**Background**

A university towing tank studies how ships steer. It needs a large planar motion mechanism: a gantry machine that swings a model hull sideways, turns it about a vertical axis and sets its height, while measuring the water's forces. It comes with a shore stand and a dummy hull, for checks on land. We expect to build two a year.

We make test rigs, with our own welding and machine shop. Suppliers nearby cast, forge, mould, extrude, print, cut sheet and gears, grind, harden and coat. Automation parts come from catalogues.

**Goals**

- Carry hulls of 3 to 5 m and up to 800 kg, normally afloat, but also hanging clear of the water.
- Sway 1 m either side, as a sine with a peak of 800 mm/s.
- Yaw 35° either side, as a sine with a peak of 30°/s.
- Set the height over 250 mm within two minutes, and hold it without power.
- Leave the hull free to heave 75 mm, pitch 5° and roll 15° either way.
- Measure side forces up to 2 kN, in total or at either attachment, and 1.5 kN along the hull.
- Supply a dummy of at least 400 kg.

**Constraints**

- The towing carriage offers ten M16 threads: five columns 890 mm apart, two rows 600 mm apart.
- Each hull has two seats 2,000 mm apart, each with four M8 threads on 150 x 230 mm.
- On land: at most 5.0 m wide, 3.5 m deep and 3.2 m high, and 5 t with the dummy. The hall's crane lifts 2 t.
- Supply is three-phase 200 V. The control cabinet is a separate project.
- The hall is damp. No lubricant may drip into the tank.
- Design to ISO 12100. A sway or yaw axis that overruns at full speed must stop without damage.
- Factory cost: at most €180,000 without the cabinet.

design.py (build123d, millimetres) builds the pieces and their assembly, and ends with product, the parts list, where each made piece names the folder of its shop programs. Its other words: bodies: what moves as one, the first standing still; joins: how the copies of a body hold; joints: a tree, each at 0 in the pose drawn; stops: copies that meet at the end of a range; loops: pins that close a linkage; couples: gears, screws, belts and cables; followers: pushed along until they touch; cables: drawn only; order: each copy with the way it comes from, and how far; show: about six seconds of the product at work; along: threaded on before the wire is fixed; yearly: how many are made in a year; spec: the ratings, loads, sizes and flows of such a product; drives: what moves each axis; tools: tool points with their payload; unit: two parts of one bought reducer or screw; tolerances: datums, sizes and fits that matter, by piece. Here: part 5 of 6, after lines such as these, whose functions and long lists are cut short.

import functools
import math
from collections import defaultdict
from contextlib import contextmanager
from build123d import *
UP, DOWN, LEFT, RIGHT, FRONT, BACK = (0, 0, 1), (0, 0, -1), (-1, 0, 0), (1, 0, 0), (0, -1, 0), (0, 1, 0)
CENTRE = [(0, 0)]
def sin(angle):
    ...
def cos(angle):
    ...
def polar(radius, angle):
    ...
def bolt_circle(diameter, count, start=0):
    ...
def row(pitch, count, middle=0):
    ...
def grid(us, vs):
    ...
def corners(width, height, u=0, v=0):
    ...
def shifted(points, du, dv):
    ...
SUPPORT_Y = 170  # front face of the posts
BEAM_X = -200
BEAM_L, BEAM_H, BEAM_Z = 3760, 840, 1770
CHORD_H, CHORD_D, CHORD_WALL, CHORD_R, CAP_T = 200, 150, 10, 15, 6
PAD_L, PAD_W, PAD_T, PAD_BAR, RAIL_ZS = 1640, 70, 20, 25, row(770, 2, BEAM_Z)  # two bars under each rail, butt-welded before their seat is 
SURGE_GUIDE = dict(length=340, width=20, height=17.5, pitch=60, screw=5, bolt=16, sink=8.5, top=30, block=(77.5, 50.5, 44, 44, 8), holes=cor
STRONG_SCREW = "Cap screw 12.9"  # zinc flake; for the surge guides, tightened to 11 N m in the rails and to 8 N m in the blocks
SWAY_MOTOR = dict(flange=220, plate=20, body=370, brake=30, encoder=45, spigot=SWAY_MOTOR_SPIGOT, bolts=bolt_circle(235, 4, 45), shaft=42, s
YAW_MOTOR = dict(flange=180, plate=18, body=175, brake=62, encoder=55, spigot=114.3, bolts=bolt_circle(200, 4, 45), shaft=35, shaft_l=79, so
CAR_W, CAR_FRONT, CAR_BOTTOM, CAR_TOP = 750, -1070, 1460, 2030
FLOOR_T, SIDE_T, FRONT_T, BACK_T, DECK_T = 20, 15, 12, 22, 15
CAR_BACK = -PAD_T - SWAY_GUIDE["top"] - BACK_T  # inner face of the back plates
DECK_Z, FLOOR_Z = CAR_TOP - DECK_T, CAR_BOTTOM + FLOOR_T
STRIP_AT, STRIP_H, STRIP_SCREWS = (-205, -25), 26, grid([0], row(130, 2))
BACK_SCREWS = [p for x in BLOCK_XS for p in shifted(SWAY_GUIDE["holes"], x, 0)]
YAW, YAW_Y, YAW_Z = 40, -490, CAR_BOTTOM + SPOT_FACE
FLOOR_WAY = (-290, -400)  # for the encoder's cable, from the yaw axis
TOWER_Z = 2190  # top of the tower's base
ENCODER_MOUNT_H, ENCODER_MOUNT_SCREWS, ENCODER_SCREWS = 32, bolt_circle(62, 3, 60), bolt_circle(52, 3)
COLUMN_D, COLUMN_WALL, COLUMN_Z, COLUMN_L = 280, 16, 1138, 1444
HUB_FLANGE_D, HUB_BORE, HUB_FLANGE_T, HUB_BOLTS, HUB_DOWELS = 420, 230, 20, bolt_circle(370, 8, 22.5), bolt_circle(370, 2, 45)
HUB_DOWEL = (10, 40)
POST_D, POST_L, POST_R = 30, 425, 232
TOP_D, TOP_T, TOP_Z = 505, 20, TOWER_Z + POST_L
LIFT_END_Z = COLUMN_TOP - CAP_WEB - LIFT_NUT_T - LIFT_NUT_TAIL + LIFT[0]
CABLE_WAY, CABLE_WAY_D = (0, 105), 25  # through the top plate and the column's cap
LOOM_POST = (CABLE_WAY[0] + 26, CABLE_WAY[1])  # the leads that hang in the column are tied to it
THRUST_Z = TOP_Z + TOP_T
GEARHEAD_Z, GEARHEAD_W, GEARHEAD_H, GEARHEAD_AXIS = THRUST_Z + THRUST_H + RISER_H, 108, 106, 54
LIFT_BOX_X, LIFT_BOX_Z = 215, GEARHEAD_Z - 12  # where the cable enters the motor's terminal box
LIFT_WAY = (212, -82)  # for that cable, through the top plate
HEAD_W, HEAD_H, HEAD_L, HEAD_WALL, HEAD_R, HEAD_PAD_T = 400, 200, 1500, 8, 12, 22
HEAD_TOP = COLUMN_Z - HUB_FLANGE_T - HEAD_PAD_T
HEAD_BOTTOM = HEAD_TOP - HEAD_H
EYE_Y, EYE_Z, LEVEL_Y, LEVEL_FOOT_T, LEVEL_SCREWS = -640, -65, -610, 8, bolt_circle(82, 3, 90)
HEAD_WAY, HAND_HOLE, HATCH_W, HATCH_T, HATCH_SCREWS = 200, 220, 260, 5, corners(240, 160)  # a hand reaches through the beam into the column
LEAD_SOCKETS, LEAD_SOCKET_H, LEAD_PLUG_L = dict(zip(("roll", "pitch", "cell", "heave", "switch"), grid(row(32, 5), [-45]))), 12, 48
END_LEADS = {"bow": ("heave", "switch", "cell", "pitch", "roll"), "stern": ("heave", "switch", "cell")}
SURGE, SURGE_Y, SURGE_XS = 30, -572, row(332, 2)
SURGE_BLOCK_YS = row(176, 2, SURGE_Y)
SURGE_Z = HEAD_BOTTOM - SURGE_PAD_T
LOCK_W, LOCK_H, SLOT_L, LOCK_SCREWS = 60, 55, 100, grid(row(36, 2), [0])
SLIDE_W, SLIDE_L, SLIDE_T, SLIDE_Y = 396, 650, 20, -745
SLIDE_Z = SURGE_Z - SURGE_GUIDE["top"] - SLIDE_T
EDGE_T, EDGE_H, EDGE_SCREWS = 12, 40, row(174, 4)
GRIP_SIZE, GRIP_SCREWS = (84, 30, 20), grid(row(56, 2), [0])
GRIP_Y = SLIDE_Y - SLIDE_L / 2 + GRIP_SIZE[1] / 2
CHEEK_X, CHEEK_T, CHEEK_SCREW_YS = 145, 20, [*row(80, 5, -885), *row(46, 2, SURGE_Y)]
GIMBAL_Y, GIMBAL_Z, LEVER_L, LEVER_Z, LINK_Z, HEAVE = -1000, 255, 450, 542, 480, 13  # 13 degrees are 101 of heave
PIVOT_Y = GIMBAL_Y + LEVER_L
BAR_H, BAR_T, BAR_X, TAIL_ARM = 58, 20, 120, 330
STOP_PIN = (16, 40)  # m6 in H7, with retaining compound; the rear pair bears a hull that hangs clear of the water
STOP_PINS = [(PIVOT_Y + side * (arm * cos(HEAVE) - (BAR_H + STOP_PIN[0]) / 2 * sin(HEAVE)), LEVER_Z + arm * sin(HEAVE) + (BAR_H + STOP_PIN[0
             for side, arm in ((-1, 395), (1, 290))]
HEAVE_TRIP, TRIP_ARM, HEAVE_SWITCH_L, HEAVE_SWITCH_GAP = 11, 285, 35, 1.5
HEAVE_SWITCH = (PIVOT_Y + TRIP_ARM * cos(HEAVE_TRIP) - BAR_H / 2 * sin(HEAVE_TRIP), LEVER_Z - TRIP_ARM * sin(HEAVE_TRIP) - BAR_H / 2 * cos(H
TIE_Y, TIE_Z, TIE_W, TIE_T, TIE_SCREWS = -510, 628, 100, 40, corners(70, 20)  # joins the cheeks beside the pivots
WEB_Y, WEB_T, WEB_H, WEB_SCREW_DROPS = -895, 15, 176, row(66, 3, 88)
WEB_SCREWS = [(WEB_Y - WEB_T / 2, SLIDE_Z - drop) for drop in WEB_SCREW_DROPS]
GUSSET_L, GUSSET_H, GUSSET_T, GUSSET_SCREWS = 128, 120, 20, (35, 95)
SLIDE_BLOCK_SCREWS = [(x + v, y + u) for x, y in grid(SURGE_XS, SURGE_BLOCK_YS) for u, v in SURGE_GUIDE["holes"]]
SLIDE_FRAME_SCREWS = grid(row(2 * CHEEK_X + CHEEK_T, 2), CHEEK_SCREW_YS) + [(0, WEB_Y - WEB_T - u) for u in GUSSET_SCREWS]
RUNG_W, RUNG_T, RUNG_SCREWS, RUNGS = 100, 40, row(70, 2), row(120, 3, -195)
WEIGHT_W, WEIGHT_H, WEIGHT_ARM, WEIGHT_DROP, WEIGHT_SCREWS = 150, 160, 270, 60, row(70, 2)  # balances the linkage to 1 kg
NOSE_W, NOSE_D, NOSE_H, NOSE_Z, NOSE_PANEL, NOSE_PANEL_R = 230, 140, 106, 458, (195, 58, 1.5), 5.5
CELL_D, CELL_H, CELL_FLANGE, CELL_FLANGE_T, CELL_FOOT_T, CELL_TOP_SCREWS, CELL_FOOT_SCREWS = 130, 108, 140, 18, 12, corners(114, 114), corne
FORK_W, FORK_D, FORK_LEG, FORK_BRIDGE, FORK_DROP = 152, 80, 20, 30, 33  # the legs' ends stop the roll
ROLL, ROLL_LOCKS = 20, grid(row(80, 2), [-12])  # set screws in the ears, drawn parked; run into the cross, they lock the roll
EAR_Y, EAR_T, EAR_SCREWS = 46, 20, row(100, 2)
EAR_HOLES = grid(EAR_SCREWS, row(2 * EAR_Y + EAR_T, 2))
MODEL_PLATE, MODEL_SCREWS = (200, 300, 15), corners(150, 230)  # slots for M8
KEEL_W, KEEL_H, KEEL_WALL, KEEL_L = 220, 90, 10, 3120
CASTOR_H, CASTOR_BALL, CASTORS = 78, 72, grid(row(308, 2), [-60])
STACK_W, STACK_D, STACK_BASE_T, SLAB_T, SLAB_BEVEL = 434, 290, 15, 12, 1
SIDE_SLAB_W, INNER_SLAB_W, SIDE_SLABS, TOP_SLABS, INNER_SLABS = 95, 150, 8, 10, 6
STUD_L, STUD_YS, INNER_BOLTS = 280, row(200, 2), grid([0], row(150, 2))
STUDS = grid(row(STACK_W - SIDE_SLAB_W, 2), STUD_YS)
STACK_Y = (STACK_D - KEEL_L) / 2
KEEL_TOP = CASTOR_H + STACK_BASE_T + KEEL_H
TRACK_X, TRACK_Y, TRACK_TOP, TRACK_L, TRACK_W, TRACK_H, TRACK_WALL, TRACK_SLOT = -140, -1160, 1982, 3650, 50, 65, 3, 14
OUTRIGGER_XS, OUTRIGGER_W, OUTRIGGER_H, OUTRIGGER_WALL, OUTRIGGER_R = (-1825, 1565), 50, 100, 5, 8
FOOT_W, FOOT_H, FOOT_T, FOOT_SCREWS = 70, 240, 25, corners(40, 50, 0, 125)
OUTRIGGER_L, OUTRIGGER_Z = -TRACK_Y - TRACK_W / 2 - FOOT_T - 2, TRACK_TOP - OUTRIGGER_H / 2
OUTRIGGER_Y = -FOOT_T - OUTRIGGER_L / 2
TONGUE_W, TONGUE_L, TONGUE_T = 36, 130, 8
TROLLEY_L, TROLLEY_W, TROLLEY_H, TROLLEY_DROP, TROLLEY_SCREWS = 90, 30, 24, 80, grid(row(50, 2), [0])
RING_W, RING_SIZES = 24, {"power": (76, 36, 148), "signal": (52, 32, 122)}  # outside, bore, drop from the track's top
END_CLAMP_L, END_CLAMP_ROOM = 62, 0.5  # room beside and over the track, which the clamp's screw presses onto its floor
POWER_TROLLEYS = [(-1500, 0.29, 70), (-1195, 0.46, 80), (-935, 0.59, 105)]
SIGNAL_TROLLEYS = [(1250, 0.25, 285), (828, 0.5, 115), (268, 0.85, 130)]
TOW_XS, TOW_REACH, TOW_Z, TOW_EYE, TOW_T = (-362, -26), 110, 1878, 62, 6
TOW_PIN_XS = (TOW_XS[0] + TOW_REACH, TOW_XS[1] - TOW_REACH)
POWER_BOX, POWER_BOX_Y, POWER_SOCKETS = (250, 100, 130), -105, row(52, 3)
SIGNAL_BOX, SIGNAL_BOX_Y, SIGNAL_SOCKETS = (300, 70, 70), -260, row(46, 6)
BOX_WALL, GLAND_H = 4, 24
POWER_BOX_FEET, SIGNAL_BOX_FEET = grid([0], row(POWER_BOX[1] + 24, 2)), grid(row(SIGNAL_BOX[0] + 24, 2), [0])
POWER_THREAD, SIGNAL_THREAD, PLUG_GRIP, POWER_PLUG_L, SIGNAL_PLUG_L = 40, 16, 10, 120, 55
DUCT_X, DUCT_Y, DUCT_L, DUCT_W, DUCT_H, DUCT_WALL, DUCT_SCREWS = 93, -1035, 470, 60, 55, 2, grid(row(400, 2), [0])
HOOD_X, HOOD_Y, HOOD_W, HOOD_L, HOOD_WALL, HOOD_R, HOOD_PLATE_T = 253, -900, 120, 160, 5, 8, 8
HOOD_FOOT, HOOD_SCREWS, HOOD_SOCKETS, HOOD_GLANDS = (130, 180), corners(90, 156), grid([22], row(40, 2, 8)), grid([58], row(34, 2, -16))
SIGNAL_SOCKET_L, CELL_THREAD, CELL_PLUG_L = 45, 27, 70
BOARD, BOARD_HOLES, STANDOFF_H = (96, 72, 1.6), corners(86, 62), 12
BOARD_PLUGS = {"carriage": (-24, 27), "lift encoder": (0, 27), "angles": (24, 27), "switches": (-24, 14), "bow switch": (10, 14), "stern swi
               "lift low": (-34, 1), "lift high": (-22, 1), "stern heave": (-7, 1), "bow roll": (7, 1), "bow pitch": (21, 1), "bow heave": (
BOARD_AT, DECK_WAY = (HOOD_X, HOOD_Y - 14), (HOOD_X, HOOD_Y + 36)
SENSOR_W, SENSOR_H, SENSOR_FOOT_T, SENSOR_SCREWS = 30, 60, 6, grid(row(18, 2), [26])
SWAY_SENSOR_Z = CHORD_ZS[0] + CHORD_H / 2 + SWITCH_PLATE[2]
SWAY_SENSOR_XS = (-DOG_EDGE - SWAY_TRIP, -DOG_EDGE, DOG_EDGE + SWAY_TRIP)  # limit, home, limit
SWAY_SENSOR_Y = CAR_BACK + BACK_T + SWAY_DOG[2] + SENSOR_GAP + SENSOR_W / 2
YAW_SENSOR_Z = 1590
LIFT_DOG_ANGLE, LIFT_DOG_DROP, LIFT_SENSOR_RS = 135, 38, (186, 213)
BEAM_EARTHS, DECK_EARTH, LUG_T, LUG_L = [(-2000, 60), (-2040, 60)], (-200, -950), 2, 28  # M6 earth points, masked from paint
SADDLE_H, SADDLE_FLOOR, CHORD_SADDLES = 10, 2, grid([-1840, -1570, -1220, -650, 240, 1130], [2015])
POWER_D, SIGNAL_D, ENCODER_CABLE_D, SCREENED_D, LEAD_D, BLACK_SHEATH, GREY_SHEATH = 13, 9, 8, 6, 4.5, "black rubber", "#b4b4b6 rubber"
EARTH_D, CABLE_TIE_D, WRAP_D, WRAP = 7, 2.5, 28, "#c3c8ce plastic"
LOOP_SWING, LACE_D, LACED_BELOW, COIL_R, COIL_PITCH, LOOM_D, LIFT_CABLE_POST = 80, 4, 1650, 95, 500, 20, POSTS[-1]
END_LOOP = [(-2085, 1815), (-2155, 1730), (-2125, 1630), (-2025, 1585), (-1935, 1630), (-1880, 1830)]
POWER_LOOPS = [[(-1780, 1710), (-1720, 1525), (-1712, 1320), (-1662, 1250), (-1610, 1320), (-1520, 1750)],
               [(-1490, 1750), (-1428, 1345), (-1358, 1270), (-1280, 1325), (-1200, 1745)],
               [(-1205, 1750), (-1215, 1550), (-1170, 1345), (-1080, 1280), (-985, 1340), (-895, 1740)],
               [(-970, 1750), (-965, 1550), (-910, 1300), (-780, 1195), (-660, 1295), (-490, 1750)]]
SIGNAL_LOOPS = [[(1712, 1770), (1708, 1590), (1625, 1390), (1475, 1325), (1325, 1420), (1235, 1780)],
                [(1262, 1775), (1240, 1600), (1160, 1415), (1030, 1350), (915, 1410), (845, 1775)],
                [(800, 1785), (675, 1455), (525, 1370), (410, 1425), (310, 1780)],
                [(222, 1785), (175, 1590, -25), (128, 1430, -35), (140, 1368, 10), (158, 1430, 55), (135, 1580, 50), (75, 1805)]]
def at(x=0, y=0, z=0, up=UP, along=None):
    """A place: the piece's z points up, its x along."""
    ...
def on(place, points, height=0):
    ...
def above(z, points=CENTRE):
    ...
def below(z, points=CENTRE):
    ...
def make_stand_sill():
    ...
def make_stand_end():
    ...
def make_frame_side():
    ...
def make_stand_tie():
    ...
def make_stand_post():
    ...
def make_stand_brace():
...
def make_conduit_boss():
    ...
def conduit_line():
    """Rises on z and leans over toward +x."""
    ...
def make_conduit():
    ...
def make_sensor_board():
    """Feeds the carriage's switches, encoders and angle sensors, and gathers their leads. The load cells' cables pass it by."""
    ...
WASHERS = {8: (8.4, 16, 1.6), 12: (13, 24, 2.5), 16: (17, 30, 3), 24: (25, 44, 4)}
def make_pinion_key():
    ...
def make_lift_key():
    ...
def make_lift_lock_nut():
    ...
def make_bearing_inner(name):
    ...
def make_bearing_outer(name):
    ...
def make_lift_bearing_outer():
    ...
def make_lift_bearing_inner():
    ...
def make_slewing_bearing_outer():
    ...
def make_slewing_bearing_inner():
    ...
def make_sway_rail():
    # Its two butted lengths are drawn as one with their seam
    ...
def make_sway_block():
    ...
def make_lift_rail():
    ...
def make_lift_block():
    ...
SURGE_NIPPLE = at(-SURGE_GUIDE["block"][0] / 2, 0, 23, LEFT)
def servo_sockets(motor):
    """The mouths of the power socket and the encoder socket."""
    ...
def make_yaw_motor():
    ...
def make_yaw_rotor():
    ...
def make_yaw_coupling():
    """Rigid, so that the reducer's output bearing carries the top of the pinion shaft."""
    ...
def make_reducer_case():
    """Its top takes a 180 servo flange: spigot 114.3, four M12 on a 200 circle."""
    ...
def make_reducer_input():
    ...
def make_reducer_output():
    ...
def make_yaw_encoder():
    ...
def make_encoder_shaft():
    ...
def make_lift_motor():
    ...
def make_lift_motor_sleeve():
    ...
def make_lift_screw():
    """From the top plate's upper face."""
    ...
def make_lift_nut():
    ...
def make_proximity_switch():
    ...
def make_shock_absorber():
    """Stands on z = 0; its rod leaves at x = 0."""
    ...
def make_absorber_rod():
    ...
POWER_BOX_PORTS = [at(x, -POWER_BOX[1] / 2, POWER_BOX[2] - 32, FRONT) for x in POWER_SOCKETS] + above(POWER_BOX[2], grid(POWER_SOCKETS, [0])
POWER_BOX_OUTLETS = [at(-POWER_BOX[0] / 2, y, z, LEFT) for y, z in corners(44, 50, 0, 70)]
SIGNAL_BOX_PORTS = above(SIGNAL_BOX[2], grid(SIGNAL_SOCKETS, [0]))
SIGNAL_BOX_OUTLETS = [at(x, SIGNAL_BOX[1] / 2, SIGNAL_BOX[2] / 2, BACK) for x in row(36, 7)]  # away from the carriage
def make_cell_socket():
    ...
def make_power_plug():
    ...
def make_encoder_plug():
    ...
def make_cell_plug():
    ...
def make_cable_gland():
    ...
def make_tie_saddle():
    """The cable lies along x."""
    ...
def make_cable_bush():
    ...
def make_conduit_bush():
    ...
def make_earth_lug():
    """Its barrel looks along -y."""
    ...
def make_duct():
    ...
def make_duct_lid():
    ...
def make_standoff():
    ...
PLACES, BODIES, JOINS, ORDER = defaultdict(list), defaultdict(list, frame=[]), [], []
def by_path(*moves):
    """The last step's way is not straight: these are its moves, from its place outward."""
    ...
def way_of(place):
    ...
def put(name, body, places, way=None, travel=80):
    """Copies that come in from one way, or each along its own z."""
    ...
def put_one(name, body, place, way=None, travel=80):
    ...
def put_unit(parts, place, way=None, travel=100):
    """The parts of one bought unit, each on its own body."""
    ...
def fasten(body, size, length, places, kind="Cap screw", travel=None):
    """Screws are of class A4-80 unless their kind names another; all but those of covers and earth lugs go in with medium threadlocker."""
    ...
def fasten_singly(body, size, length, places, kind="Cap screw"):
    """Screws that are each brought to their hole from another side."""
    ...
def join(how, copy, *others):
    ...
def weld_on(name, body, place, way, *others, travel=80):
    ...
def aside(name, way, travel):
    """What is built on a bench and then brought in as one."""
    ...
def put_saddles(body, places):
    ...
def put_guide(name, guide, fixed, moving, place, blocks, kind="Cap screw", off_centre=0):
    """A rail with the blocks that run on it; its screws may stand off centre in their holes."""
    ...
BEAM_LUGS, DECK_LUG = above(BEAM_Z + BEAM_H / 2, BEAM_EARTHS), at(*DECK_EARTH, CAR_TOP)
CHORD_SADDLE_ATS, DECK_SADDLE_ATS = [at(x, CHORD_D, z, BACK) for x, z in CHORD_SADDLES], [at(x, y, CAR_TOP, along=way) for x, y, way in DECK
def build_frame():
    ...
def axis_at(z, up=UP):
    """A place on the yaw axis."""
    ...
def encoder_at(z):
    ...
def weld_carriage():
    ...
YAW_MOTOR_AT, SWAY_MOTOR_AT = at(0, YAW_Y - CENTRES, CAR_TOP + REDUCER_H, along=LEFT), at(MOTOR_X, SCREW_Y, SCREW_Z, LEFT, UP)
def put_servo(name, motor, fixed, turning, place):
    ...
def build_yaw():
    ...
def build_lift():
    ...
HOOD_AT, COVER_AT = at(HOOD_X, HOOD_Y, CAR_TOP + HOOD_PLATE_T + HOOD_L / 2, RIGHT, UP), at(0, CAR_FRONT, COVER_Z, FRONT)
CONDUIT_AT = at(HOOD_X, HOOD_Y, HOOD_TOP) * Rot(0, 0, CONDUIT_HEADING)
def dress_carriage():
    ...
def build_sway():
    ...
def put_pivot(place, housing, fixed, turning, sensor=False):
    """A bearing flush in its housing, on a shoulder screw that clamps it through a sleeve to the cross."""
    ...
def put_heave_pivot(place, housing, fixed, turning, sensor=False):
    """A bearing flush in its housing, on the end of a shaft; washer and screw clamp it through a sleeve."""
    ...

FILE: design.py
def build_linkage(end, turn, slide):
    """One measuring linkage. It is built on the bench and run onto its rails; the bow's slide is then locked to the head beam."""
    def place(*where, **how):
        return axis_at(0) * Rot(0, 0, turn) * at(*where, **how)

    def sideways(x, y, z):
        """Places on both sides, looking outward, with x toward the yaw axis."""
        return [place(side[0] * x, y, z, side) for side in (LEFT, RIGHT)]

    def build_slide():
        put_one("Slide plate", slide, place(z=SLIDE_Z))
        blocks = [rail * Pos(y - SURGE_Y, 0, 0) for rail in rails for y in SURGE_BLOCK_YS]
        put("Surge block", slide, blocks, UP)
        put("Grease nipple", slide, [block * SURGE_NIPPLE for block in blocks], travel=15)
        fasten(slide, 5, 20, [place(x, y, SLIDE_Z + 6, DOWN) for x, y in SLIDE_BLOCK_SCREWS], STRONG_SCREW)
        for side, along in ((LEFT, FRONT), (RIGHT, BACK)):
            edge_at = place(side[0] * SLIDE_W / 2, SLIDE_Y, SLIDE_Z + SLIDE_T / 2, side, along)
            put_one("Slide edge", slide, edge_at)
            fasten(slide, 6, 25, on(edge_at, grid(EDGE_SCREWS, [0]), EDGE_T))
        grip_at = place(0, GRIP_Y, SLIDE_Z, DOWN)
        put_one("Slide grip", slide, grip_at)
        fasten(slide, 6, 25, on(grip_at, GRIP_SCREWS, GRIP_SIZE[2] - 7))

    def build_ladders():
        put_one("Nose block", post, place(0, GIMBAL_Y, NOSE_Z))
        for name, body, z in (("Link bar", link, LINK_Z), ("Lever bar", lever, LEVER_Z)):
            with aside(body, UP, 150):
                put("Rung", body, [place(0, PIVOT_Y + y, z) for y in RUNGS])
                put_one("Heave axle", body, place(0, PIVOT_Y, z, RIGHT), UP)
                if body == lever:
                    put_one("Counterweight", body, place(0, PIVOT_Y + WEIGHT_ARM, z - WEIGHT_DROP))
                bars = put(name, body, sideways(BAR_X, PIVOT_Y, z))
                fasten(body, 10, 30, [p for y in RUNGS for u in RUNG_SCREWS for p in sideways(BAR_X + BAR_T - 11, PIVOT_Y + y + u, z)])
                if body == lever:
                    fasten(body, 8, 25, [p for u in WEIGHT_SCREWS for p in sideways(BAR_X + BAR_T - 9, PIVOT_Y + WEIGHT_ARM + u, z)])
            put_one("Nose shaft", post, place(0, GIMBAL_Y, z, RIGHT), travel=290)
            for bar, pivot in zip(bars, sideways(BAR_X + BAR_T, GIMBAL_Y, z)):
                put_heave_pivot(pivot, bar, body, post)

    def build_cheeks():
        right = way_of(place(up=RIGHT))
        cheeks = [put_one("Left cheek", slide, place(-CHEEK_X, PIVOT_Y, LEVER_Z, LEFT, FRONT))]
        put_one("Window web", slide, place(0, WEB_Y, SLIDE_Z, FRONT), right)
        put_one("Cheek tie", slide, place(0, TIE_Y, TIE_Z), right)
        put_saddles(slide, [place(0, TIE_Y, TIE_Z) * TIE_SADDLE])
        cheeks += put("Right cheek", slide, [place(CHEEK_X, PIVOT_Y, LEVER_Z, RIGHT)])
        fasten(slide, 6, 25, [p for y, z in WEB_SCREWS for p in sideways(CHEEK_X + CHEEK_T - 7, y, z)])
        fasten(slide, 8, 30, [p for y, z in shifted(TIE_SCREWS, TIE_Y, TIE_Z) for p in sideways(CHEEK_X + CHEEK_T - 9, y, z)])
        for k, cheek in enumerate(cheeks):
            for body, z in ((link, LINK_Z), (lever, LEVER_Z)):
                put_heave_pivot(sideways(CHEEK_X + CHEEK_T, PIVOT_Y, z)[k], cheek, slide, body, sensor=k == 1 and body == lever)
            for y, z in STOP_PINS:
                join("press", put_one("Dowel 16x40", slide, sideways(CHEEK_X + CHEEK_T - STOP_PIN[1], y, z)[k], travel=45), cheek)
        put_one("Heave switch", slide, place(BAR_X + BAR_T + HEAVE_SWITCH_GAP, *HEAVE_SWITCH, RIGHT), travel=30)

    def build_gimbal():
        with aside(f"{end} gimbal", DOWN, 40):
            fork = put_one("Gimbal fork", post, place(0, GIMBAL_Y, GIMBAL_Z))
            put_one("Load cell", post, place(0, GIMBAL_Y, NOSE_Z - CELL_H))
            fasten_singly(post, 8, 30, on(place(0, GIMBAL_Y, NOSE_Z - CELL_H), CELL_FOOT_SCREWS, CELL_FOOT_T))
        fasten(post, 8, 35, [place(x, GIMBAL_Y + y, NOSE_Z - CELL_FLANGE_T, DOWN) for x, y in CELL_TOP_SCREWS])
        put_one("Gimbal cross", cross, place(0, GIMBAL_Y, GIMBAL_Z), DOWN)
        for k, pivot in enumerate(sideways(FORK_W / 2, GIMBAL_Y, GIMBAL_Z)):
            put_pivot(pivot, fork, post, cross, sensor=k == 1 and end == "bow")
        with aside(f"{end} model plate", DOWN, 120):
            put_one("Model plate", "hull", place(0, GIMBAL_Y, KEEL_TOP))
            ear_places = [place(0, GIMBAL_Y + way[1] * EAR_Y, GIMBAL_Z, way, along) for way, along in ((FRONT, RIGHT), (BACK, LEFT))]
            ears = put("Roll ear", "hull", ear_places, UP)
            fasten("hull", 8, 20, [place(x, GIMBAL_Y + y, KEEL_TOP + 9, DOWN) for x, y in EAR_HOLES])
        for k, (ear, ear_at) in enumerate(zip(ears, ear_places)):
            put_pivot(ear_at * Pos(0, 0, EAR_T), ear, "hull", cross, sensor=k == 1 and end == "bow")
            put("Roll lock screw", "hull", on(ear_at, ROLL_LOCKS, EAR_T), travel=25)

    lever, link, post, cross = (f"{end} {part}" for part in ("lever", "link", "post", "cross"))
    rails = surge_seats(turn, SURGE_Z)
    for rail in rails:
        put_guide("Surge", SURGE_GUIDE, "column", slide, rail, [], STRONG_SCREW)
    with aside(f"{end} measuring unit", way_of(place(up=FRONT)), 560):
        build_slide()
        with aside(f"{end} linkage", DOWN, 40):
            build_ladders()
            build_cheeks()
            build_gimbal()
        put_one("Slide gusset", slide, place(-GUSSET_T / 2, WEB_Y - WEB_T, SLIDE_Z, RIGHT), DOWN, 30)
        fasten(slide, 8, 35, [place(x, y, SLIDE_Z + SLIDE_T) for x, y in SLIDE_FRAME_SCREWS])
    key_at, between_cheeks = place(0, SURGE_Y, HEAD_BOTTOM, DOWN), [(DOWN, 80), (way_of(place(up=BACK)), 440), (LEFT, HEAD_W)]
    put_one("Surge lock" if slide == "column" else "Surge stop", "column", key_at)
    by_path(*between_cheeks)
    fasten("column", 6, 60, on(key_at, LOCK_SCREWS, LOCK_H - 7))
    by_path(*between_cheeks)


def surge_seats(turn, z):
    return [axis_at(0) * Rot(0, 0, turn) * at(x, SURGE_Y, z, DOWN, BACK) for x in SURGE_XS]


HATCH_AT = axis_at(HEAD_BOTTOM - HATCH_T)


def build_head():
    centre = at(0, YAW_Y, HEAD_TOP - HEAD_H / 2)
    with aside("head beam", DOWN, 60):
        beam = put_one("Head beam", "column", centre * Rot(0, 0, 90))
        pad = weld_on("Head pad", "column", axis_at(HEAD_TOP), UP, beam)
        for turn, way in ((0, LEFT), (180, RIGHT)):
            weld_on("Weld nut", "column", centre * Rot(0, 0, turn) * at(HEAD_W / 2 - HEAD_WALL, EYE_Y, EYE_Z, LEFT), way, beam, travel=20)
            for place in surge_seats(turn, HEAD_BOTTOM):
                weld_on("Surge pad", "column", place, DOWN, beam)
        for way in (FRONT, BACK):
            weld_on("Head cap", "column", centre * at(0, way[1] * (HEAD_L / 2 - CAP_T), 0, way), way, beam)
        for dowel in put("Dowel 10x40", "column", on(axis_at(COLUMN_Z - HUB_DOWEL[1]), HUB_DOWELS)):
            join("press", dowel, pad)
        for turn in (0, 180):
            put_one("Eye bolt", "column", centre * Rot(0, 0, turn) * at(HEAD_W / 2, EYE_Y, EYE_Z, RIGHT, UP))
    fasten_singly("column", 12, 40, on(axis_at(COLUMN_Z), HUB_BOLTS), "Hex bolt")
    level_at = at(0, YAW_Y + LEVEL_Y, HEAD_TOP)
    put_one("Spirit level", "column", level_at)
    fasten("column", 5, 16, on(level_at, LEVEL_SCREWS, LEVEL_FOOT_T), travel=45)
    # The sockets' leads, bound into a coil, go up through the open beam and column before the hatch is shut
    with aside("head hatch", DOWN, 60):
        put_one("Head hatch", "column", HATCH_AT)
        sockets = [("Cell" if lead == "cell" else "Sensor", HATCH_AT * lead_socket(end, lead)) for end, leads in END_LEADS.items() for lead in leads]
        for use, place in sockets:
            put_one(f"{use} lead socket", "column", place, travel=20)
    fasten("column", 5, 16, on(HATCH_AT * at(up=DOWN), HATCH_SCREWS))
    build_linkage("bow", 0, "column")
    build_linkage("stern", 180, "stern slide")
    for use, place in sockets:
        put_one(f"{use} lead plug", "column", place * Pos(0, 0, LEAD_SOCKET_H), travel=20)


def build_dummy():
    deck, web = CASTOR_H + STACK_BASE_T, KEEL_TOP - KEEL_WALL
    with aside("dummy hull", LEFT, 600):
        keel = put_one("Keel", "hull", at(0, YAW_Y, KEEL_TOP, DOWN, BACK))
        stacks = [axis_at(0) * Rot(0, 0, turn) * Pos(0, STACK_Y) for turn in (0, 180)]
        for stack in stacks:
            weld_on("Stack base", "hull", stack * Pos(0, 0, CASTOR_H), DOWN, keel)
        for stack in stacks:
            for k in range(INNER_SLABS):
                put_one("Inner weight", "hull", stack * Pos(0, 0, web - (k + 1) * SLAB_T), way_of(stack * at(up=FRONT)), STACK_D + 10)
            fasten("hull", 10, 85, [stack * p for p in below(web - INNER_SLABS * SLAB_T, INNER_BOLTS)], "Hex bolt", 115)
            for castor in on(stack, CASTORS):
                put_unit([("Castor hood", "hull"), ("Castor ball", "hull")], castor, DOWN, 20)
            fasten("hull", 12, STUD_L, on(stack, STUDS, CASTOR_H + STUD_L), "Stud", 20)
            for k in range(SIDE_SLABS):
                put("Side weight", "hull", on(stack, grid(row(STACK_W - SIDE_SLAB_W, 2), [0]), deck + k * SLAB_T), travel=STUD_L)
            for k in range(SIDE_SLABS, SIDE_SLABS + TOP_SLABS):
                put_one("Top weight", "hull", stack * Pos(0, 0, deck + k * SLAB_T), travel=STUD_L - k * SLAB_T)
            top = deck + (SIDE_SLABS + TOP_SLABS) * SLAB_T
            put("Washer M12", "hull", on(stack, STUDS, top))
            put("Nut M12", "hull", on(stack, STUDS, top + WASHERS[12][2]))
    for turn in (0, 180):
        for place in on(axis_at(KEEL_TOP + MODEL_PLATE[2]) * Rot(0, 0, turn), shifted(MODEL_SCREWS, 0, GIMBAL_Y)):
            put_one("Washer M8", "hull", place, travel=170)
            fasten("hull", 8, 30, [place * Pos(0, 0, WASHERS[8][2])], travel=200)


OUTRIGGER_ATS = [at(x, OUTRIGGER_Y, OUTRIGGER_Z, along=BACK) for x in OUTRIGGER_XS]
POWER_BOX_AT, SIGNAL_BOX_AT = at(OUTRIGGER_XS[0], POWER_BOX_Y, TRACK_TOP), at(OUTRIGGER_XS[1], SIGNAL_BOX_Y, TRACK_TOP - OUTRIGGER_H, DOWN, BACK)
END_CLAMP_XS = row(TRACK_L - END_CLAMP_L, 2, TRACK_X)
TROLLEYS = {f"{side} trolley {k + 1}": trolley for side, train in (("power", POWER_TROLLEYS), ("signal", SIGNAL_TROLLEYS)) for k, trolley in enumerate(train)}
TOWED = dict(zip(("towed power trolley", "towed signal trolley"), TOW_XS))
RINGS = {side: [("frame", clamp, end_swivel), *((body, x, swivel) for body, (x, _, swivel) in TROLLEYS.items() if side in body), (*tow, tow_swivel)]
         for side, clamp, end_swivel, tow, tow_swivel in zip(("power", "signal"), END_CLAMP_XS, (0, -20), TOWED.items(), (0, 180))}


def ring_at(side, x, swivel):
    return at(x, TRACK_Y, TRACK_TOP - RING_SIZES[side][2]) * Rot(0, 0, swivel)


def put_trolley(body, x):
    way = LEFT if x < TRACK_X else RIGHT
    trolley = put_one("Trolley", body, at(x, TRACK_Y, TRACK_TOP), way, (TRACK_L + TROLLEY_L) / 2 - abs(x - TRACK_X) + 5)
    join("glue", put_one("Trolley bumper", body, at(x + way[0] * TROLLEY_L / 2, TRACK_Y, TRACK_TOP - TROLLEY_DROP, way), travel=15), trolley)


def build_festoon():
    for x, arm_at, along, name in zip(OUTRIGGER_XS, OUTRIGGER_ATS, (RIGHT, LEFT), ("left", "right")):
        foot_at = at(x, 0, OUTRIGGER_Z, FRONT, along)
        with aside(f"{name} outrigger", FRONT, 320):
            foot = put_one("Outrigger foot", "frame", foot_at)
            arm = weld_on("Outrigger", "frame", arm_at, FRONT, foot)
            weld_on("Track tongue", "frame", at(x, TRACK_Y, TRACK_TOP), UP, arm)
        fasten("frame", 10, 35, on(foot_at, FOOT_SCREWS, FOOT_T))
    power_sockets, signal_sockets = ["Power socket", "Lift socket", "Yaw socket", *["Stop socket"] * 3], ["Signal socket"] * len(SIGNAL_SOCKETS)
    for name, place, feet, sockets, ports, outlets in (("Power box", POWER_BOX_AT, POWER_BOX_FEET, power_sockets, POWER_BOX_PORTS, POWER_BOX_OUTLETS),
                                                       ("Signal box", SIGNAL_BOX_AT, SIGNAL_BOX_FEET, signal_sockets, SIGNAL_BOX_PORTS, SIGNAL_BOX_OUTLETS)):
        put_one(name, "frame", place, FRONT)
        fasten("frame", 5, 10, on(place, feet, BOX_WALL), "Button screw")
        for socket, port in zip(sockets, ports):
            put_one(socket, "frame", place * port, travel=15)
        put("Cable gland", "frame", [place * outlet for outlet in outlets], travel=15)
    put_one("Festoon track", "frame", at(TRACK_X, TRACK_Y, TRACK_TOP), FRONT)
    hangers = grid(OUTRIGGER_XS, [TRACK_Y])
    put("Nut M10", "frame", above(TRACK_TOP + TONGUE_T, hangers))
    fasten("frame", 10, 70, above(TRACK_TOP + 55, hangers), "Hex bolt")
    put("Nut M10", "frame", below(TRACK_TOP - TRACK_WALL, hangers), travel=15)
    for (body, x), pin_x, face in zip(TOWED.items(), TOW_PIN_XS, (FRONT, BACK)):
        put_trolley(body, x)
        front = TRACK_Y - TROLLEY_W / 2 - TOW_T
        link_at = at(pin_x, front + TOW_T, TOW_Z, FRONT) if face == FRONT else at(pin_x, front, TOW_Z, BACK, LEFT)
        put_one("Tow link", body, link_at, FRONT)
        fasten(body, 5, 16, on(at(x, front, TRACK_TOP - TROLLEY_DROP, FRONT), TROLLEY_SCREWS))
    for body, (x, _, _) in reversed(TROLLEYS.items()):
        put_trolley(body, x)
    for x, way in zip(END_CLAMP_XS, (LEFT, RIGHT)):
        put_one("End clamp", "frame", at(x, TRACK_Y, TRACK_TOP), way)
        fasten("frame", 8, 30, [at(x, TRACK_Y, TRACK_TOP + 30)], "Hex bolt")
    for side, rings in RINGS.items():
        for body, x, swivel in rings:
            put_one(f"{side.title()} ring", body, ring_at(side, x, swivel), DOWN, 20)


build_frame()

with aside("carriage", FRONT, 300):
    weld_carriage()
    reducer_sleeve = build_yaw()
    build_lift()
    join("clamp", reducer_sleeve, put_servo("Yaw", YAW_MOTOR, "carriage", "yaw rotor", YAW_MOTOR_AT))
    dress_carriage()
fasten_singly("carriage", 10, 35, [at(x, CAR_BACK, z + v, FRONT) for z in RAIL_ZS for x, v in BACK_SCREWS])
build_sway()
build_head()
build_dummy()
build_festoon()


# ---------------------------------------------------------------- cables

def via(body, *points, frame=Location()):
    """Points of a way on one body: (x, y, z), or (x, y, z, heading)."""
    plane = Plane(frame)
    return [(body, plane.from_local_coords(p[:3]), (plane.from_local_coords(p[3]) - plane.origin).normalized() if p[3:] else None) for p in points]


def enter(body, place, *heights):
    """Runs down a place's z, into a plug, gland or hole."""
    return via(body, *((0, 0, z, DOWN) for z in heights), frame=place)


def leave(body, place, *heights):
    return via(body, *((0, 0, z, UP) for z in heights), frame=place)


def laid(way):
    """Where a way names no heading, it follows the arc through the neighbouring points."""
    def tangent(k):
        back, ahead = way[k][1] - way[k - 1][1], way[k + 1][1] - way[k][1]
        return (back / back.dot(back) + ahead / ahead.dot(ahead)).normalized()

    return [(body, point, tangent(k) if heading is None else heading) for k, (body, point, heading) in enumerate(way)]


def bundle(way, spots, side=UP):
    """Ways that run side by side without twist; spots lie in the first section, with u toward side."""
    way, side, strands = laid(way), Vector(side), [[] for _ in spots]
    for (body, point, heading), (_, _, before) in zip(way, way[:1] + way):
        side = (side - (before + heading) * side.dot(heading) / (1 + before.dot(heading))).normalized()
        for strand, (u, v) in zip(strands, spots):
            strand.append((body, point + side * u + heading.cross(side) * v, heading))
    return strands


def cable(diameter, finish, way):
    return {"d": diameter, "finish": finish, "through": [[body, [round(v, 1) for v in point], [round(v, 3) for v in heading]] for body, point, heading in laid(way)]}


def festoon(side, loops):
    """From an end clamp through the trolleys' rings to the carriage."""
    rings, way = RINGS[side], []
    for k, (body, x, swivel) in enumerate(rings):
        way += via(body, *((u, 0, 0, RIGHT) for u in row(RING_W, 2)), frame=ring_at(side, x, swivel))
        if loop := k < len(loops) and loops[k]:
            start, end = TRACK_Y + LOOP_SWING * sin(swivel), TRACK_Y - LOOP_SWING * sin(rings[k + 1][2])
            for i, (u, z, *swing) in enumerate(loop):
                way += via(rings[k + (i == len(loop) - 1)][0], (u, start + (end - start) * i / (len(loop) - 1) + sum(swing), z))
    return way


def lacings(way):
    """Cords that tie a festoon's cables together."""
    hanging = [(body, Plane(point, z_dir=heading).location) for body, point, heading in laid(way) if point.Z < LACED_BELOW]
    turn = [(*polar(POWER_D + LACE_D / 2, a), LACE_D * a / 360, (*polar(1, a + 90), 0)) for a in row(120, 5)]
    return [cable(LACE_D, "black plastic", via(body, *turn, frame=place)) for body, place in hanging[::2]]


def onto_deck(side):
    """From the towed ring under its tow pin, and up between track and carriage; side is -1 on the left."""
    x = sum(TOW_PIN_XS) / 2
    return via("carriage", (x + side * 85, TRACK_Y + 25, TOW_Z - 50), (x + side * 16, TRACK_Y + 58, TOW_Z + 30, UP), (x + side * 16, TRACK_Y + 58, CAR_TOP - 30, UP))


def cable_tie(body, place, width, height, radius):
    """Round a section with rounded corners that lies in a place's x and y."""
    way = [(*shifted([polar(radius + CABLE_TIE_D / 2, a + 45 * end)], math.copysign(width / 2 - radius, cos(a)), math.copysign(height / 2 - radius, sin(a)))[0], 0,
            (*polar(1, a + 45 * end + 90), 0)) for a in (45, 135, 225, 315) for end in (-1, 1)]
    way = [point for point, following in zip(way, way[1:] + way) if math.dist(point[:2], following[:2]) > 1]
    return cable(CABLE_TIE_D, "black plastic", via(body, *way, (*way[0][:2], CABLE_TIE_D, way[0][3]), frame=place))


def over_saddle(body, place, diameter):
    return via(body, (0, 0, SADDLE_H + diameter / 2, RIGHT), frame=place)


def saddle_tie(body, place, diameter):
    return cable_tie(body, place * at(0, 0, SADDLE_H - 1 + diameter / 2, RIGHT), 16, diameter + 2.5, 4)


ALONG_DUCT = via("carriage", (DUCT_X - DUCT_L / 2 - 36, -1080, 2045), (DUCT_X - DUCT_L / 2 + 20, DUCT_Y, CAR_TOP + 28, RIGHT), (DUCT_X + DUCT_L / 2, DUCT_Y, CAR_TOP + 32, RIGHT),
                 (430, DUCT_Y + 12, CAR_TOP + 28, (3, 1, 0)))


def power_cables():
    outlets = [POWER_BOX_AT * outlet for outlet in POWER_BOX_OUTLETS]
    x, z = OUTRIGGER_XS[0] - OUTRIGGER_W / 2 - POWER_D - 2, outlets[0].position.Z
    along_arm = via("frame", (-2035, -230, z, FRONT), (x, -620, OUTRIGGER_Z + 20, FRONT), (x, -940, OUTRIGGER_Z + 20, FRONT))
    end_loop = via("frame", *((u, TRACK_Y + 15 * k, v) for k, (u, v) in reversed(list(enumerate(END_LOOP)))))
    lift, yaw, earth = bundle(along_arm + end_loop + festoon("power", POWER_LOOPS) + onto_deck(-1), [*bolt_circle(POWER_D, 2), (0, EARTH_D + 1)], RIGHT)
    box_lug, beam_lug, deck_lug = (lug * at(0, -LUG_L, 4, FRONT) for lug in (*BEAM_LUGS, DECK_LUG))
    to_plug = IN_WRAP[0] + enter("carriage", YAW_MOTOR_AT * servo_sockets(YAW_MOTOR)[0], POWER_PLUG_L + 10, POWER_PLUG_L)
    # The lift's cable keeps away from the measuring leads: round the back of the deck, through a slack loop for the yaw, and up behind a post
    beside_post = LIFT_CABLE_POST[0], LIFT_CABLE_POST[1] + (POST_D + POWER_D) / 2
    to_lift = (via("carriage", (-225, -1045, 2050)) + [point for place in DECK_SADDLE_ATS for point in over_saddle("carriage", place, POWER_D)] + via("carriage", (335, -220, 2100))
               + via("tower", (430, 40, 2140), (280, -85, 2240), (*beside_post, 2370, UP), (*beside_post, 2570, UP), (*LIFT_WAY, THRUST_Z + 15, UP),
                     (LIFT_BOX_X, -35, LIFT_BOX_Z, BACK), frame=axis_at(0)))
    return [cable(14, BLACK_SHEATH, leave("frame", outlets[1], -40, GLAND_H + 10) + enter("frame", SWAY_MOTOR_AT * servo_sockets(SWAY_MOTOR)[0], POWER_PLUG_L)),
            cable(POWER_D, BLACK_SHEATH, leave("frame", outlets[2], -40, GLAND_H) + yaw + to_plug),
            cable(POWER_D, BLACK_SHEATH, leave("frame", outlets[0], -40, GLAND_H) + lift + to_lift),
            cable(EARTH_D, "#8aa52a rubber", leave("frame", outlets[3], -40, GLAND_H) + via("frame", (-2015, -80, 2135)) + enter("frame", box_lug, 50, 0)),
            cable(EARTH_D, BLACK_SHEATH, leave("frame", beam_lug, 0, 50) + earth + via("carriage", (-200, -1080, 2055)) + enter("carriage", deck_lug, 40, 0)),
            cable(12, BLACK_SHEATH, leave("frame", POWER_BOX_AT * POWER_BOX_PORTS[3], 41, 180) + via("frame", (OUTRIGGER_XS[0], POWER_BOX_Y, 2370, RIGHT))
                  + enter("frame", POWER_BOX_AT * POWER_BOX_PORTS[5], 180, 41))]


def board_plug(name):
    """Into a plug of the sensor board, from above."""
    return enter("carriage", at(*BOARD_AT, CAR_TOP + STANDOFF_H) * Pos(*BOARD_PLUGS[name]), 20, BOARD[2])


def signal_cables():
    *outlets, switch_inlet, encoder_inlet = [SIGNAL_BOX_AT * outlet for outlet in SIGNAL_BOX_OUTLETS]
    x, z, on_arm = OUTRIGGER_XS[1], outlets[0].position.Z, TRACK_TOP + 1.5 * SIGNAL_D
    along_arm = via("frame", (1680, -450, z + 30, (0, -2, 1)), (1635, -580, on_arm - 15), (x, -740, on_arm, FRONT), (x, -860, on_arm, FRONT), (x - 40, -965, on_arm - 8), (x - 44, -1055, 1878))
    encoder, *to_hood = bundle(along_arm + festoon("signal", SIGNAL_LOOPS) + onto_deck(1), bolt_circle(SIGNAL_D / sin(36), 5), RIGHT)
    ways = [encoder + IN_WRAP[1] + enter("carriage", YAW_MOTOR_AT * servo_sockets(YAW_MOTOR)[1], SIGNAL_PLUG_L + 15, SIGNAL_PLUG_L)]
    ends = [enter("carriage", plug, CELL_PLUG_L + 10, CELL_PLUG_L) for plug in on(HOOD_AT, HOOD_SOCKETS, HOOD_W / 2 + SIGNAL_SOCKET_L)]
    ends += [via("carriage", (420, gland.position.Y + 35, 2150)) + enter("carriage", gland, GLAND_H + 5, -8) + board_plug(name)
             for gland, name in zip(on(HOOD_AT, HOOD_GLANDS, HOOD_W / 2), ("angles", "switches"))]
    for k, (strand, in_duct, end) in enumerate(zip(to_hood, bundle(ALONG_DUCT, corners(SIGNAL_D, SIGNAL_D)), ends)):
        ways.append(strand + in_duct + via("carriage", (485 + 5 * k, -975 + 8 * k, 2105 - 9 * k)) + end)
    sheaths = (GREY_SHEATH, BLACK_SHEATH, BLACK_SHEATH, GREY_SHEATH, GREY_SHEATH)
    cables = [cable(SIGNAL_D, finish, leave("frame", outlet, -30, GLAND_H) + way) for outlet, way, finish in zip(outlets, ways, sheaths)]
    # The sway's switches and its motor's encoder come along the back of the beam and round its right end
    behind, level, beam_end = (CHORD_D + SUPPORT_Y) / 2, SWAY_SENSOR_Z + 20, BEAM_X + BEAM_L / 2
    riser = via("frame", (1440, behind, level + 20, RIGHT), (beam_end - 20, behind, level + 90, (1, 0, 1)), (beam_end + 25, 60, z - 60), (beam_end + 25, -100, z, FRONT))
    for k, (x, strand) in enumerate(zip(SWAY_SENSOR_XS, bundle(riser + enter("frame", switch_inlet, GLAND_H + 5, -30), bolt_circle(LEAD_D / sin(60), 3)))):
        start = via("frame", (x, SWAY_SENSOR_Y + SENSOR_W / 2, level, BACK), (x, behind - 40, level, BACK), (x + 40, behind, level + 6 * k, RIGHT))
        cables.append(cable(LEAD_D, GREY_SHEATH, start + strand))
    saddles = [point for place in CHORD_SADDLE_ATS for point in over_saddle("frame", place, ENCODER_CABLE_D)]
    _, y, z = saddles[0][1]
    way = (leave("frame", SWAY_MOTOR_AT * servo_sockets(SWAY_MOTOR)[1], SIGNAL_PLUG_L) + via("frame", (-2150, -70, z - 15, BACK), (-2050, y, z, RIGHT)) + saddles[:2]
           + via("frame", (-1395, y, 1935, RIGHT)) + saddles[2:] + via("frame", (beam_end - 20, y, z, RIGHT), (beam_end + 15, 90, z - 30), (beam_end + 10, -70, 1870)))
    return cables + [cable(ENCODER_CABLE_D, GREY_SHEATH, way + enter("frame", encoder_inlet, GLAND_H + 5, -30))]


def carriage_cables():
    """The yaw switches and the yaw encoder meet on the terminal strip, and go on to the board as one cable."""
    def pole(k):
        return COVER_AT * Pos(*STRIP_AT) * Rot(0, 180, 0) * Pos(0, 28.5 * k - 42.75, STRIP_H)

    wall, top = CAR_W / 2 - SIDE_T - 15, YAW_SENSOR_Z + SENSOR_W / 2
    left, right = (via("carriage", (x, YAW_Y, top, UP), (x, YAW_Y - 70, top + 70, FRONT), (x, -900, top + 70, FRONT)) for x in (-wall, wall))
    across = via("carriage", (wall - 70, -975, top + 90, LEFT), (-150, -975, pole(2).position.Z, LEFT))
    encoder = via("carriage", (62, -42, -43, FRONT), (-10, -110, -50), frame=encoder_at(CAR_BOTTOM - ENCODER_MOUNT_H)) + leave("carriage", axis_at(CAR_BOTTOM) * Pos(*FLOOR_WAY), -15, 130)
    trunk = leave("carriage", pole(3), 0, 20) + via("carriage", (-120, -985, 1850), (160, -985, 1900)) + leave("carriage", at(*DECK_WAY, DECK_Z), -30, 60)
    over = via("carriage", (DECK_WAY[0] - 15, DECK_WAY[1] - 13, CAR_TOP + 70))
    return [*(cable(LEAD_D, GREY_SHEATH, way + enter("carriage", pole(k), 20, 0)) for k, way in enumerate((encoder, left, right + across))),
            cable(SCREENED_D, GREY_SHEATH, trunk + over + board_plug("carriage"))]


def lead_d(name):
    return SCREENED_D if name.endswith(("cell", "encoder")) else LEAD_D


def linkage_leads(end, turn, slide):
    """From the plugs under the hatch: round the cheek to heave sensor and switch, and down behind the axles to the load cell and the gimbal."""
    frame, post, cell_z = axis_at(0) * Rot(0, 0, turn), f"{end} post", NOSE_Z - CELL_H / 2
    down = (via(slide, (0, -330, 745, (0, -4, -1)), frame=frame) + over_saddle(slide, frame * Pos(0, TIE_Y, TIE_Z) * TIE_SADDLE, 2 * SCREENED_D)
            + via(slide, (0, -445, LINK_Z, DOWN), (0, PIVOT_Y, cell_z - 35, FRONT), frame=frame))
    cell, pitch, roll = bundle(down, bolt_circle(SCREENED_D, 3), RIGHT)
    ways = {"heave": via(slide, (110, -220, 775), (205, -340, 765), (245, -450, 680), (220, -530, 600), (CHEEK_X + CHEEK_T + 14, PIVOT_Y, LEVER_Z + 22, (-1, 0, -2)), frame=frame),
            "switch": via(slide, (120, -150, 680), (175, -225, 540), (205, -260, 480), (BAR_X + BAR_T + HEAVE_SWITCH_GAP + HEAVE_SWITCH_L, *HEAVE_SWITCH, LEFT), frame=frame),
            "cell": cell + via(post, (0, GIMBAL_Y + CELL_D / 2 + 50, cell_z, FRONT), (0, GIMBAL_Y + CELL_D / 2 + 20, cell_z, FRONT), frame=frame),
            "pitch": pitch + via(post, (105, GIMBAL_Y + 70, cell_z - 40), (FORK_W / 2 + 12, GIMBAL_Y, GIMBAL_Z + 16, DOWN), frame=frame),
            "roll": roll + via(post, (0, GIMBAL_Y + 150, cell_z - 60), frame=frame) + via("hull", (0, GIMBAL_Y + EAR_Y + EAR_T + 12, GIMBAL_Z + 16, DOWN), frame=frame)}
    return [*(cable(lead_d(lead), GREY_SHEATH, leave("column", HATCH_AT * lead_socket(end, lead), LEAD_SOCKET_H + LEAD_PLUG_L) + ways[lead]) for lead in END_LEADS[end]),
            saddle_tie(slide, frame * Pos(0, TIE_Y, TIE_Z) * TIE_SADDLE, 2 * SCREENED_D)]


def tower_cables():
    """The lift's encoder and switches, and the hatch's leads, which hang in the column as a coil that takes up the lift."""
    tails = {"lift encoder": via("tower", (10, 30, 2850), (170, 120, 2800), (315, 100, GEARHEAD_Z + GEARHEAD_AXIS, FRONT), (315, 61, GEARHEAD_Z + GEARHEAD_AXIS, FRONT), frame=axis_at(0))}
    over = via("tower", (-45, 95, 2815), (*CABLE_WAY, THRUST_Z + 60, DOWN), (*CABLE_WAY, LIFT_END_Z, DOWN), frame=axis_at(0))
    coil = [point for k in range(1, 8) for point in via(("tower", "column")[k > 3], (*polar(COIL_R, 90 + 90 * k), LIFT_END_Z - COIL_PITCH * k / 4), frame=axis_at(0))]
    leads = [(end, lead) for end, names in END_LEADS.items() for lead in names]
    for (end, lead), strand in zip(leads, bundle(over + coil + enter("column", axis_at(HEAD_TOP), 60, -20), bolt_circle(LOOM_D - SCREENED_D, len(leads)), RIGHT)):
        tails[f"{end} {lead}"] = strand + leave("column", HATCH_AT * lead_socket(end, lead), -30, -8)
    for level, (name, z) in enumerate((("lift low", TOWER_Z + SENSOR_H / 2), ("lift high", TOP_Z - SENSOR_H / 2))):
        rim = TOP_D / 2 + 18 - 8 * level
        tails[name] = via("tower", (90, -55, 2815), (105, -55, THRUST_Z + 50, DOWN), (rim - 30, 0, THRUST_Z + 22 - 8 * level, RIGHT), (rim, 0, TOP_Z, DOWN),
                          (rim, 0, z + 30, DOWN), (LIFT_SENSOR_RS[level] + SENSOR_W / 2, 0, z, LEFT), frame=axis_at(0) * Rot(0, 0, LIFT_DOG_ANGLE))
    starts = {name: [(body, point, -heading) for body, point, heading in reversed(board_plug(name))] for name in BOARD_PLUGS}
    starts |= {f"{end} cell": enter("carriage", socket, -7, -15) for end, socket in zip(END_LEADS, on(HOOD_AT, HOOD_SOCKETS, HOOD_W / 2))}
    return [cable(lead_d(name), GREY_SHEATH, starts[name] + strand + tail) for (name, tail), strand in zip(tails.items(), IN_CONDUIT)]


def cable_ties():
    on_post = [axis_at(z) * Pos(*LIFT_CABLE_POST) * Pos(0, POWER_D / 2) for z in (2400, 2570)]
    loom = axis_at(THRUST_Z + 40) * Pos((CABLE_WAY[0] + LOOM_POST[0]) / 2, CABLE_WAY[1])
    return [*(saddle_tie("frame", place, ENCODER_CABLE_D) for place in CHORD_SADDLE_ATS), *(saddle_tie("carriage", place, POWER_D) for place in DECK_SADDLE_ATS),
            *(cable_tie("tower", place, POST_D, POST_D + POWER_D, POST_D / 2) for place in on_post),
            cable_tie("tower", loom, math.dist(CABLE_WAY, LOOM_POST) + LOOM_D, LOOM_D, LOOM_D / 2),
            cable_tie("frame", at(OUTRIGGER_XS[0] - POWER_D - 1, -850, OUTRIGGER_Z, FRONT), OUTRIGGER_W + 2 * POWER_D + 2, OUTRIGGER_H, OUTRIGGER_R),
            cable_tie("frame", at(OUTRIGGER_XS[1], -800, OUTRIGGER_Z + 1.5 * SIGNAL_D, FRONT), OUTRIGGER_W, OUTRIGGER_H + 3 * SIGNAL_D, OUTRIGGER_R)]


def conduit_way():
    rise, bend, run = conduit_line().edges()
    return via("carriage", (0, 0, -HOOD_PLATE_T - 4, UP), *((*(edge @ t), tuple(edge % t)) for edge, t in ((rise, 1), (bend, 0.5), (bend, 1), (run, 1))), frame=CONDUIT_AT)


IN_CONDUIT = bundle(conduit_way(), CENTRE + bolt_circle(LOOM_D, 10), RIGHT)
WRAPPED = via("carriage", (-245, -1085, 2055, (-0.5, 0.35, 0.8)), (-335, -960, 2195), (-355, -890, 2295), (-315, -862, 2338, (0.9, 0.1, 0.4)))  # spiral wrap to the yaw motor, as a plain sleeve
IN_WRAP = bundle(WRAPPED, bolt_circle(POWER_D, 2), RIGHT)
CABLES = [*power_cables(), *signal_cables(), *carriage_cables(), *tower_cables(), *linkage_leads("bow", 0, "column"), *linkage_leads("stern", 180, "stern slide"),
          *(cable(WRAP_D, WRAP, way) for way in (WRAPPED, laid(onto_deck(1)[-1:] + ALONG_DUCT)[1:3], ALONG_DUCT[2:])), *cable_ties(),
          *lacings(festoon("power", POWER_LOOPS)), *lacings(festoon("signal", SIGNAL_LOOPS))]

if __name__ == "__main__":
    assembly = Compound(children=[
        *[place * make_stand_sill() for place in PLACES["Stand sill"]],  # Stand sill
        *[place * make_stand_end() for place in PLACES["Stand end"]],  # Stand end
        *[place * make_stand_tie() for place in PLACES["Stand tie"]],  # Stand tie
        *[place * make_stand_post() for place in PLACES["Stand post"]],  # Stand post
        *[place * make_frame_side() for place in PLACES["Frame side"]],  # Frame side
        *[place * make_stand_brace() for place in PLACES["Stand brace"]],  # Stand brace
        *[place * make_stand_flange() for place in PLACES["Stand flange"]],  # Stand flange
        *[place * make_support_front_chord() for place in PLACES["Support front chord"]],  # Support front chord
        *[place * make_support_rear_chord() for place in PLACES["Support rear chord"]],  # Support rear chord
        *[place * make_support_tie() for place in PLACES["Support tie"]],  # Support tie
        *[place * make_support_post() for place in PLACES["Support post"]],  # Support post
        *[place * make_crown_side() for place in PLACES["Crown side"]],  # Crown side
        *[place * make_crown_chord() for place in PLACES["Crown chord"]],  # Crown chord
        *[place * make_crown_tie() for place in PLACES["Crown tie"]],  # Crown tie
        *[place * make_mount_pad() for place in PLACES["Mount pad"]],  # Mount pad
        *[place * make_rest_nut_plate() for place in PLACES["Rest nut plate"]],  # Rest nut plate
        *[place * make_beam_rest() for place in PLACES["Beam rest"]],  # Beam rest
        *[place * make_lower_chord() for place in PLACES["Lower chord"]],  # Lower chord
        *[place * make_beam_post() for place in PLACES["Beam post"]],  # Beam post
        *[place * make_tail_post() for place in PLACES["Tail post"]],  # Tail post
        *[place * make_end_post() for place in PLACES["End post"]],  # End post
        *[place * make_upper_chord() for place in PLACES["Upper chord"]],  # Upper chord
        *[place * make_chord_cap() for place in PLACES["Chord cap"]],  # Chord cap
        *[place * make_rail_pad() for place in PLACES["Rail pad"]],  # Rail pad
        *[place * make_bolt_well() for place in PLACES["Bolt well"]],  # Bolt well
        *[place * make_tie_saddle() for place in PLACES["Tie saddle"]],  # Tie saddle
        *[place * make_sway_rail() for place in PLACES["Sway rail"]],  # Sway rail
        *[place * make_sway_block() for place in PLACES["Sway block"]],  # Sway block
        *[place * make_earth_lug() for place in PLACES["Earth lug"]],  # Earth lug
        *[place * make_switch_plate() for place in PLACES["Switch plate"]],  # Switch plate
        *[place * make_proximity_switch() for place in PLACES["Proximity switch"]],  # Proximity switch
        *[place * make_carriage_floor() for place in PLACES["Carriage floor"]],  # Carriage floor
        *[place * make_carriage_left_side() for place in PLACES["Carriage left side"]],  # Carriage left side
        *[place * make_carriage_right_side() for place in PLACES["Carriage right side"]],  # Carriage right side
        *[place * make_carriage_front() for place in PLACES["Carriage front"]],  # Carriage front
        *[place * make_carriage_back() for place in PLACES["Carriage back"]],  # Carriage back
        *[place * make_sway_dog() for place in PLACES["Sway dog"]],  # Sway dog
        *[place * make_shock_absorber() for place in PLACES["Shock absorber"]],  # Shock absorber
        *[place * make_absorber_rod() for place in PLACES["Absorber rod"]],  # Absorber rod
        *[place * make_cable_bush() for place in PLACES["Cable bush"]],  # Cable bush
        *[place * make_yaw_housing() for place in PLACES["Yaw housing"]],  # Yaw housing
        *[place * make_slewing_bearing_outer() for place in PLACES["Slewing bearing outer"]],  # Slewing bearing outer
        *[place * make_slewing_bearing_inner() for place in PLACES["Slewing bearing inner"]],  # Slewing bearing inner
        *[place * make_pinion_bearing_plate() for place in PLACES["Pinion bearing plate"]],  # Pinion bearing plate
        *[place * make_yaw_wheel() for place in PLACES["Yaw wheel"]],  # Yaw wheel
        *[place * make_guide_drum() for place in PLACES["Guide drum"]],  # Guide drum
        *[place * make_yaw_cam() for place in PLACES["Yaw cam"]],  # Yaw cam
        *[place * make_switch_dog() for place in PLACES["Switch dog"]],  # Switch dog
        *[place * make_guide_plate() for place in PLACES["Guide plate"]],  # Guide plate
        *[place * make_pinion_shaft() for place in PLACES["Pinion shaft"]],  # Pinion shaft
        *[place * make_pinion_key() for place in PLACES["Pinion key"]],  # Pinion key
        *[place * make_yaw_pinion() for place in PLACES["Yaw pinion"]],  # Yaw pinion
        *[place * make_pinion_spacer() for place in PLACES["Pinion spacer"]],  # Pinion spacer
        *[place * make_bearing_outer("Pinion bearing") for place in PLACES["Pinion bearing outer"]],  # Pinion bearing outer
        *[place * make_bearing_inner("Pinion bearing") for place in PLACES["Pinion bearing inner"]],  # Pinion bearing inner
        *[place * make_yaw_encoder() for place in PLACES["Yaw encoder"]],  # Yaw encoder
        *[place * make_encoder_shaft() for place in PLACES["Encoder shaft"]],  # Encoder shaft
        *[place * make_encoder_mount() for place in PLACES["Encoder mount"]],  # Encoder mount
        *[place * make_encoder_gear() for place in PLACES["Encoder gear"]],  # Encoder gear
        *[place * make_barrel_foot() for place in PLACES["Barrel foot"]],  # Barrel foot
        *[place * make_barrel() for place in PLACES["Barrel"]],  # Barrel
        *[place * make_barrel_collar() for place in PLACES["Barrel collar"]],  # Barrel collar
        *[place * make_yaw_coupling() for place in PLACES["Yaw coupling"]],  # Yaw coupling
        *[place * make_deck() for place in PLACES["Deck"]],  # Deck
        *[place * make_bearing_outer("Neck bearing") for place in PLACES["Neck bearing outer"]],  # Neck bearing outer
        *[place * make_bearing_inner("Neck bearing") for place in PLACES["Neck bearing inner"]],  # Neck bearing inner
        *[place * make_neck_bearing_housing() for place in PLACES["Neck bearing housing"]],  # Neck bearing housing
        *[place * make_reducer_case() for place in PLACES["Reducer case"]],  # Reducer case
        *[place * make_reducer_input() for place in PLACES["Reducer input"]],  # Reducer input
        *[place * make_reducer_output() for place in PLACES["Reducer output"]],  # Reducer output
        *[place * make_barrel_head() for place in PLACES["Barrel head"]],  # Barrel head
        *[place * make_tower_base() for place in PLACES["Tower base"]],  # Tower base
        *[place * make_tower_post() for place in PLACES["Tower post"]],  # Tower post
        *[place * make_column_flange() for place in PLACES["Column flange"]],  # Column flange
        *[place * make_column() for place in PLACES["Column"]],  # Column
        *[place * make_lift_rail() for place in PLACES["Lift rail"]],  # Lift rail
        *[place * make_lift_block() for place in PLACES["Lift block"]],  # Lift block
        *[place * make_guide_bracket() for place in PLACES["Guide bracket"]],  # Guide bracket
        *[place * make_gauge_block() for place in PLACES["Gauge block"]],  # Gauge block

        *[place * make_column_cap() for place in PLACES["Column cap"]],  # Column cap
        *[place * make_lift_nut() for place in PLACES["Lift nut"]],  # Lift nut
        *[place * make_lift_screw() for place in PLACES["Lift screw"]],  # Lift screw
        *[place * make_lift_stop() for place in PLACES["Lift stop"]],  # Lift stop
        *[place * make_top_plate() for place in PLACES["Top plate"]],  # Top plate
        *[place * make_lift_bearing_outer() for place in PLACES["Lift bearing outer"]],  # Lift bearing outer
        *[place * make_lift_bearing_inner() for place in PLACES["Lift bearing inner"]],  # Lift bearing inner
        *[place * make_thrust_housing() for place in PLACES["Thrust housing"]],  # Thrust housing
        *[place * make_lift_lock_nut() for place in PLACES["Lift lock nut"]],  # Lift lock nut
        *[place * make_lift_key() for place in PLACES["Lift key"]],  # Lift key
        *[place * make_gearhead_riser() for place in PLACES["Gearhead riser"]],  # Gearhead riser
        *[place * make_lift_motor() for place in PLACES["Lift motor"]],  # Lift motor
        *[place * make_lift_motor_sleeve() for place in PLACES["Lift motor sleeve"]],  # Lift motor sleeve
        *[place * make_yaw_motor() for place in PLACES["Yaw motor"]],  # Yaw motor
        *[place * make_yaw_rotor() for place in PLACES["Yaw rotor"]],  # Yaw rotor
        *[place * make_power_plug() for place in PLACES["Power plug"]],  # Power plug
        *[place * make_encoder_plug() for place in PLACES["Encoder plug"]],  # Encoder plug
        *[place * make_duct() for place in PLACES["Duct"]],  # Duct
        *[place * make_duct_lid() for place in PLACES["Duct lid"]],  # Duct lid
        *[place * make_standoff() for place in PLACES["Standoff"]],  # Standoff
        *[place * make_sensor_board() for place in PLACES["Sensor board"]],  # Sensor board
        *[place * make_hood_foot() for place in PLACES["Hood foot"]],  # Hood foot
        *[place * make_junction_hood() for place in PLACES["Junction hood"]],  # Junction hood
        *[place * make_hood_top() for place in PLACES["Hood top"]],  # Hood top
        *[place * make_cable_gland() for place in PLACES["Cable gland"]],  # Cable gland
        *[place * make_cell_socket() for place in PLACES["Cell socket"]],  # Cell socket
        *[place * make_cell_plug() for place in PLACES["Cell plug"]],  # Cell plug
        *[place * make_hood_lid() for place in PLACES["Hood lid"]],  # Hood lid
        *[place * make_conduit_boss() for place in PLACES["Conduit boss"]],  # Conduit boss
        *[place * make_conduit() for place in PLACES["Conduit"]],  # Conduit
        *[place * make_conduit_bush() for place in PLACES["Conduit bush"]],  # Conduit bush
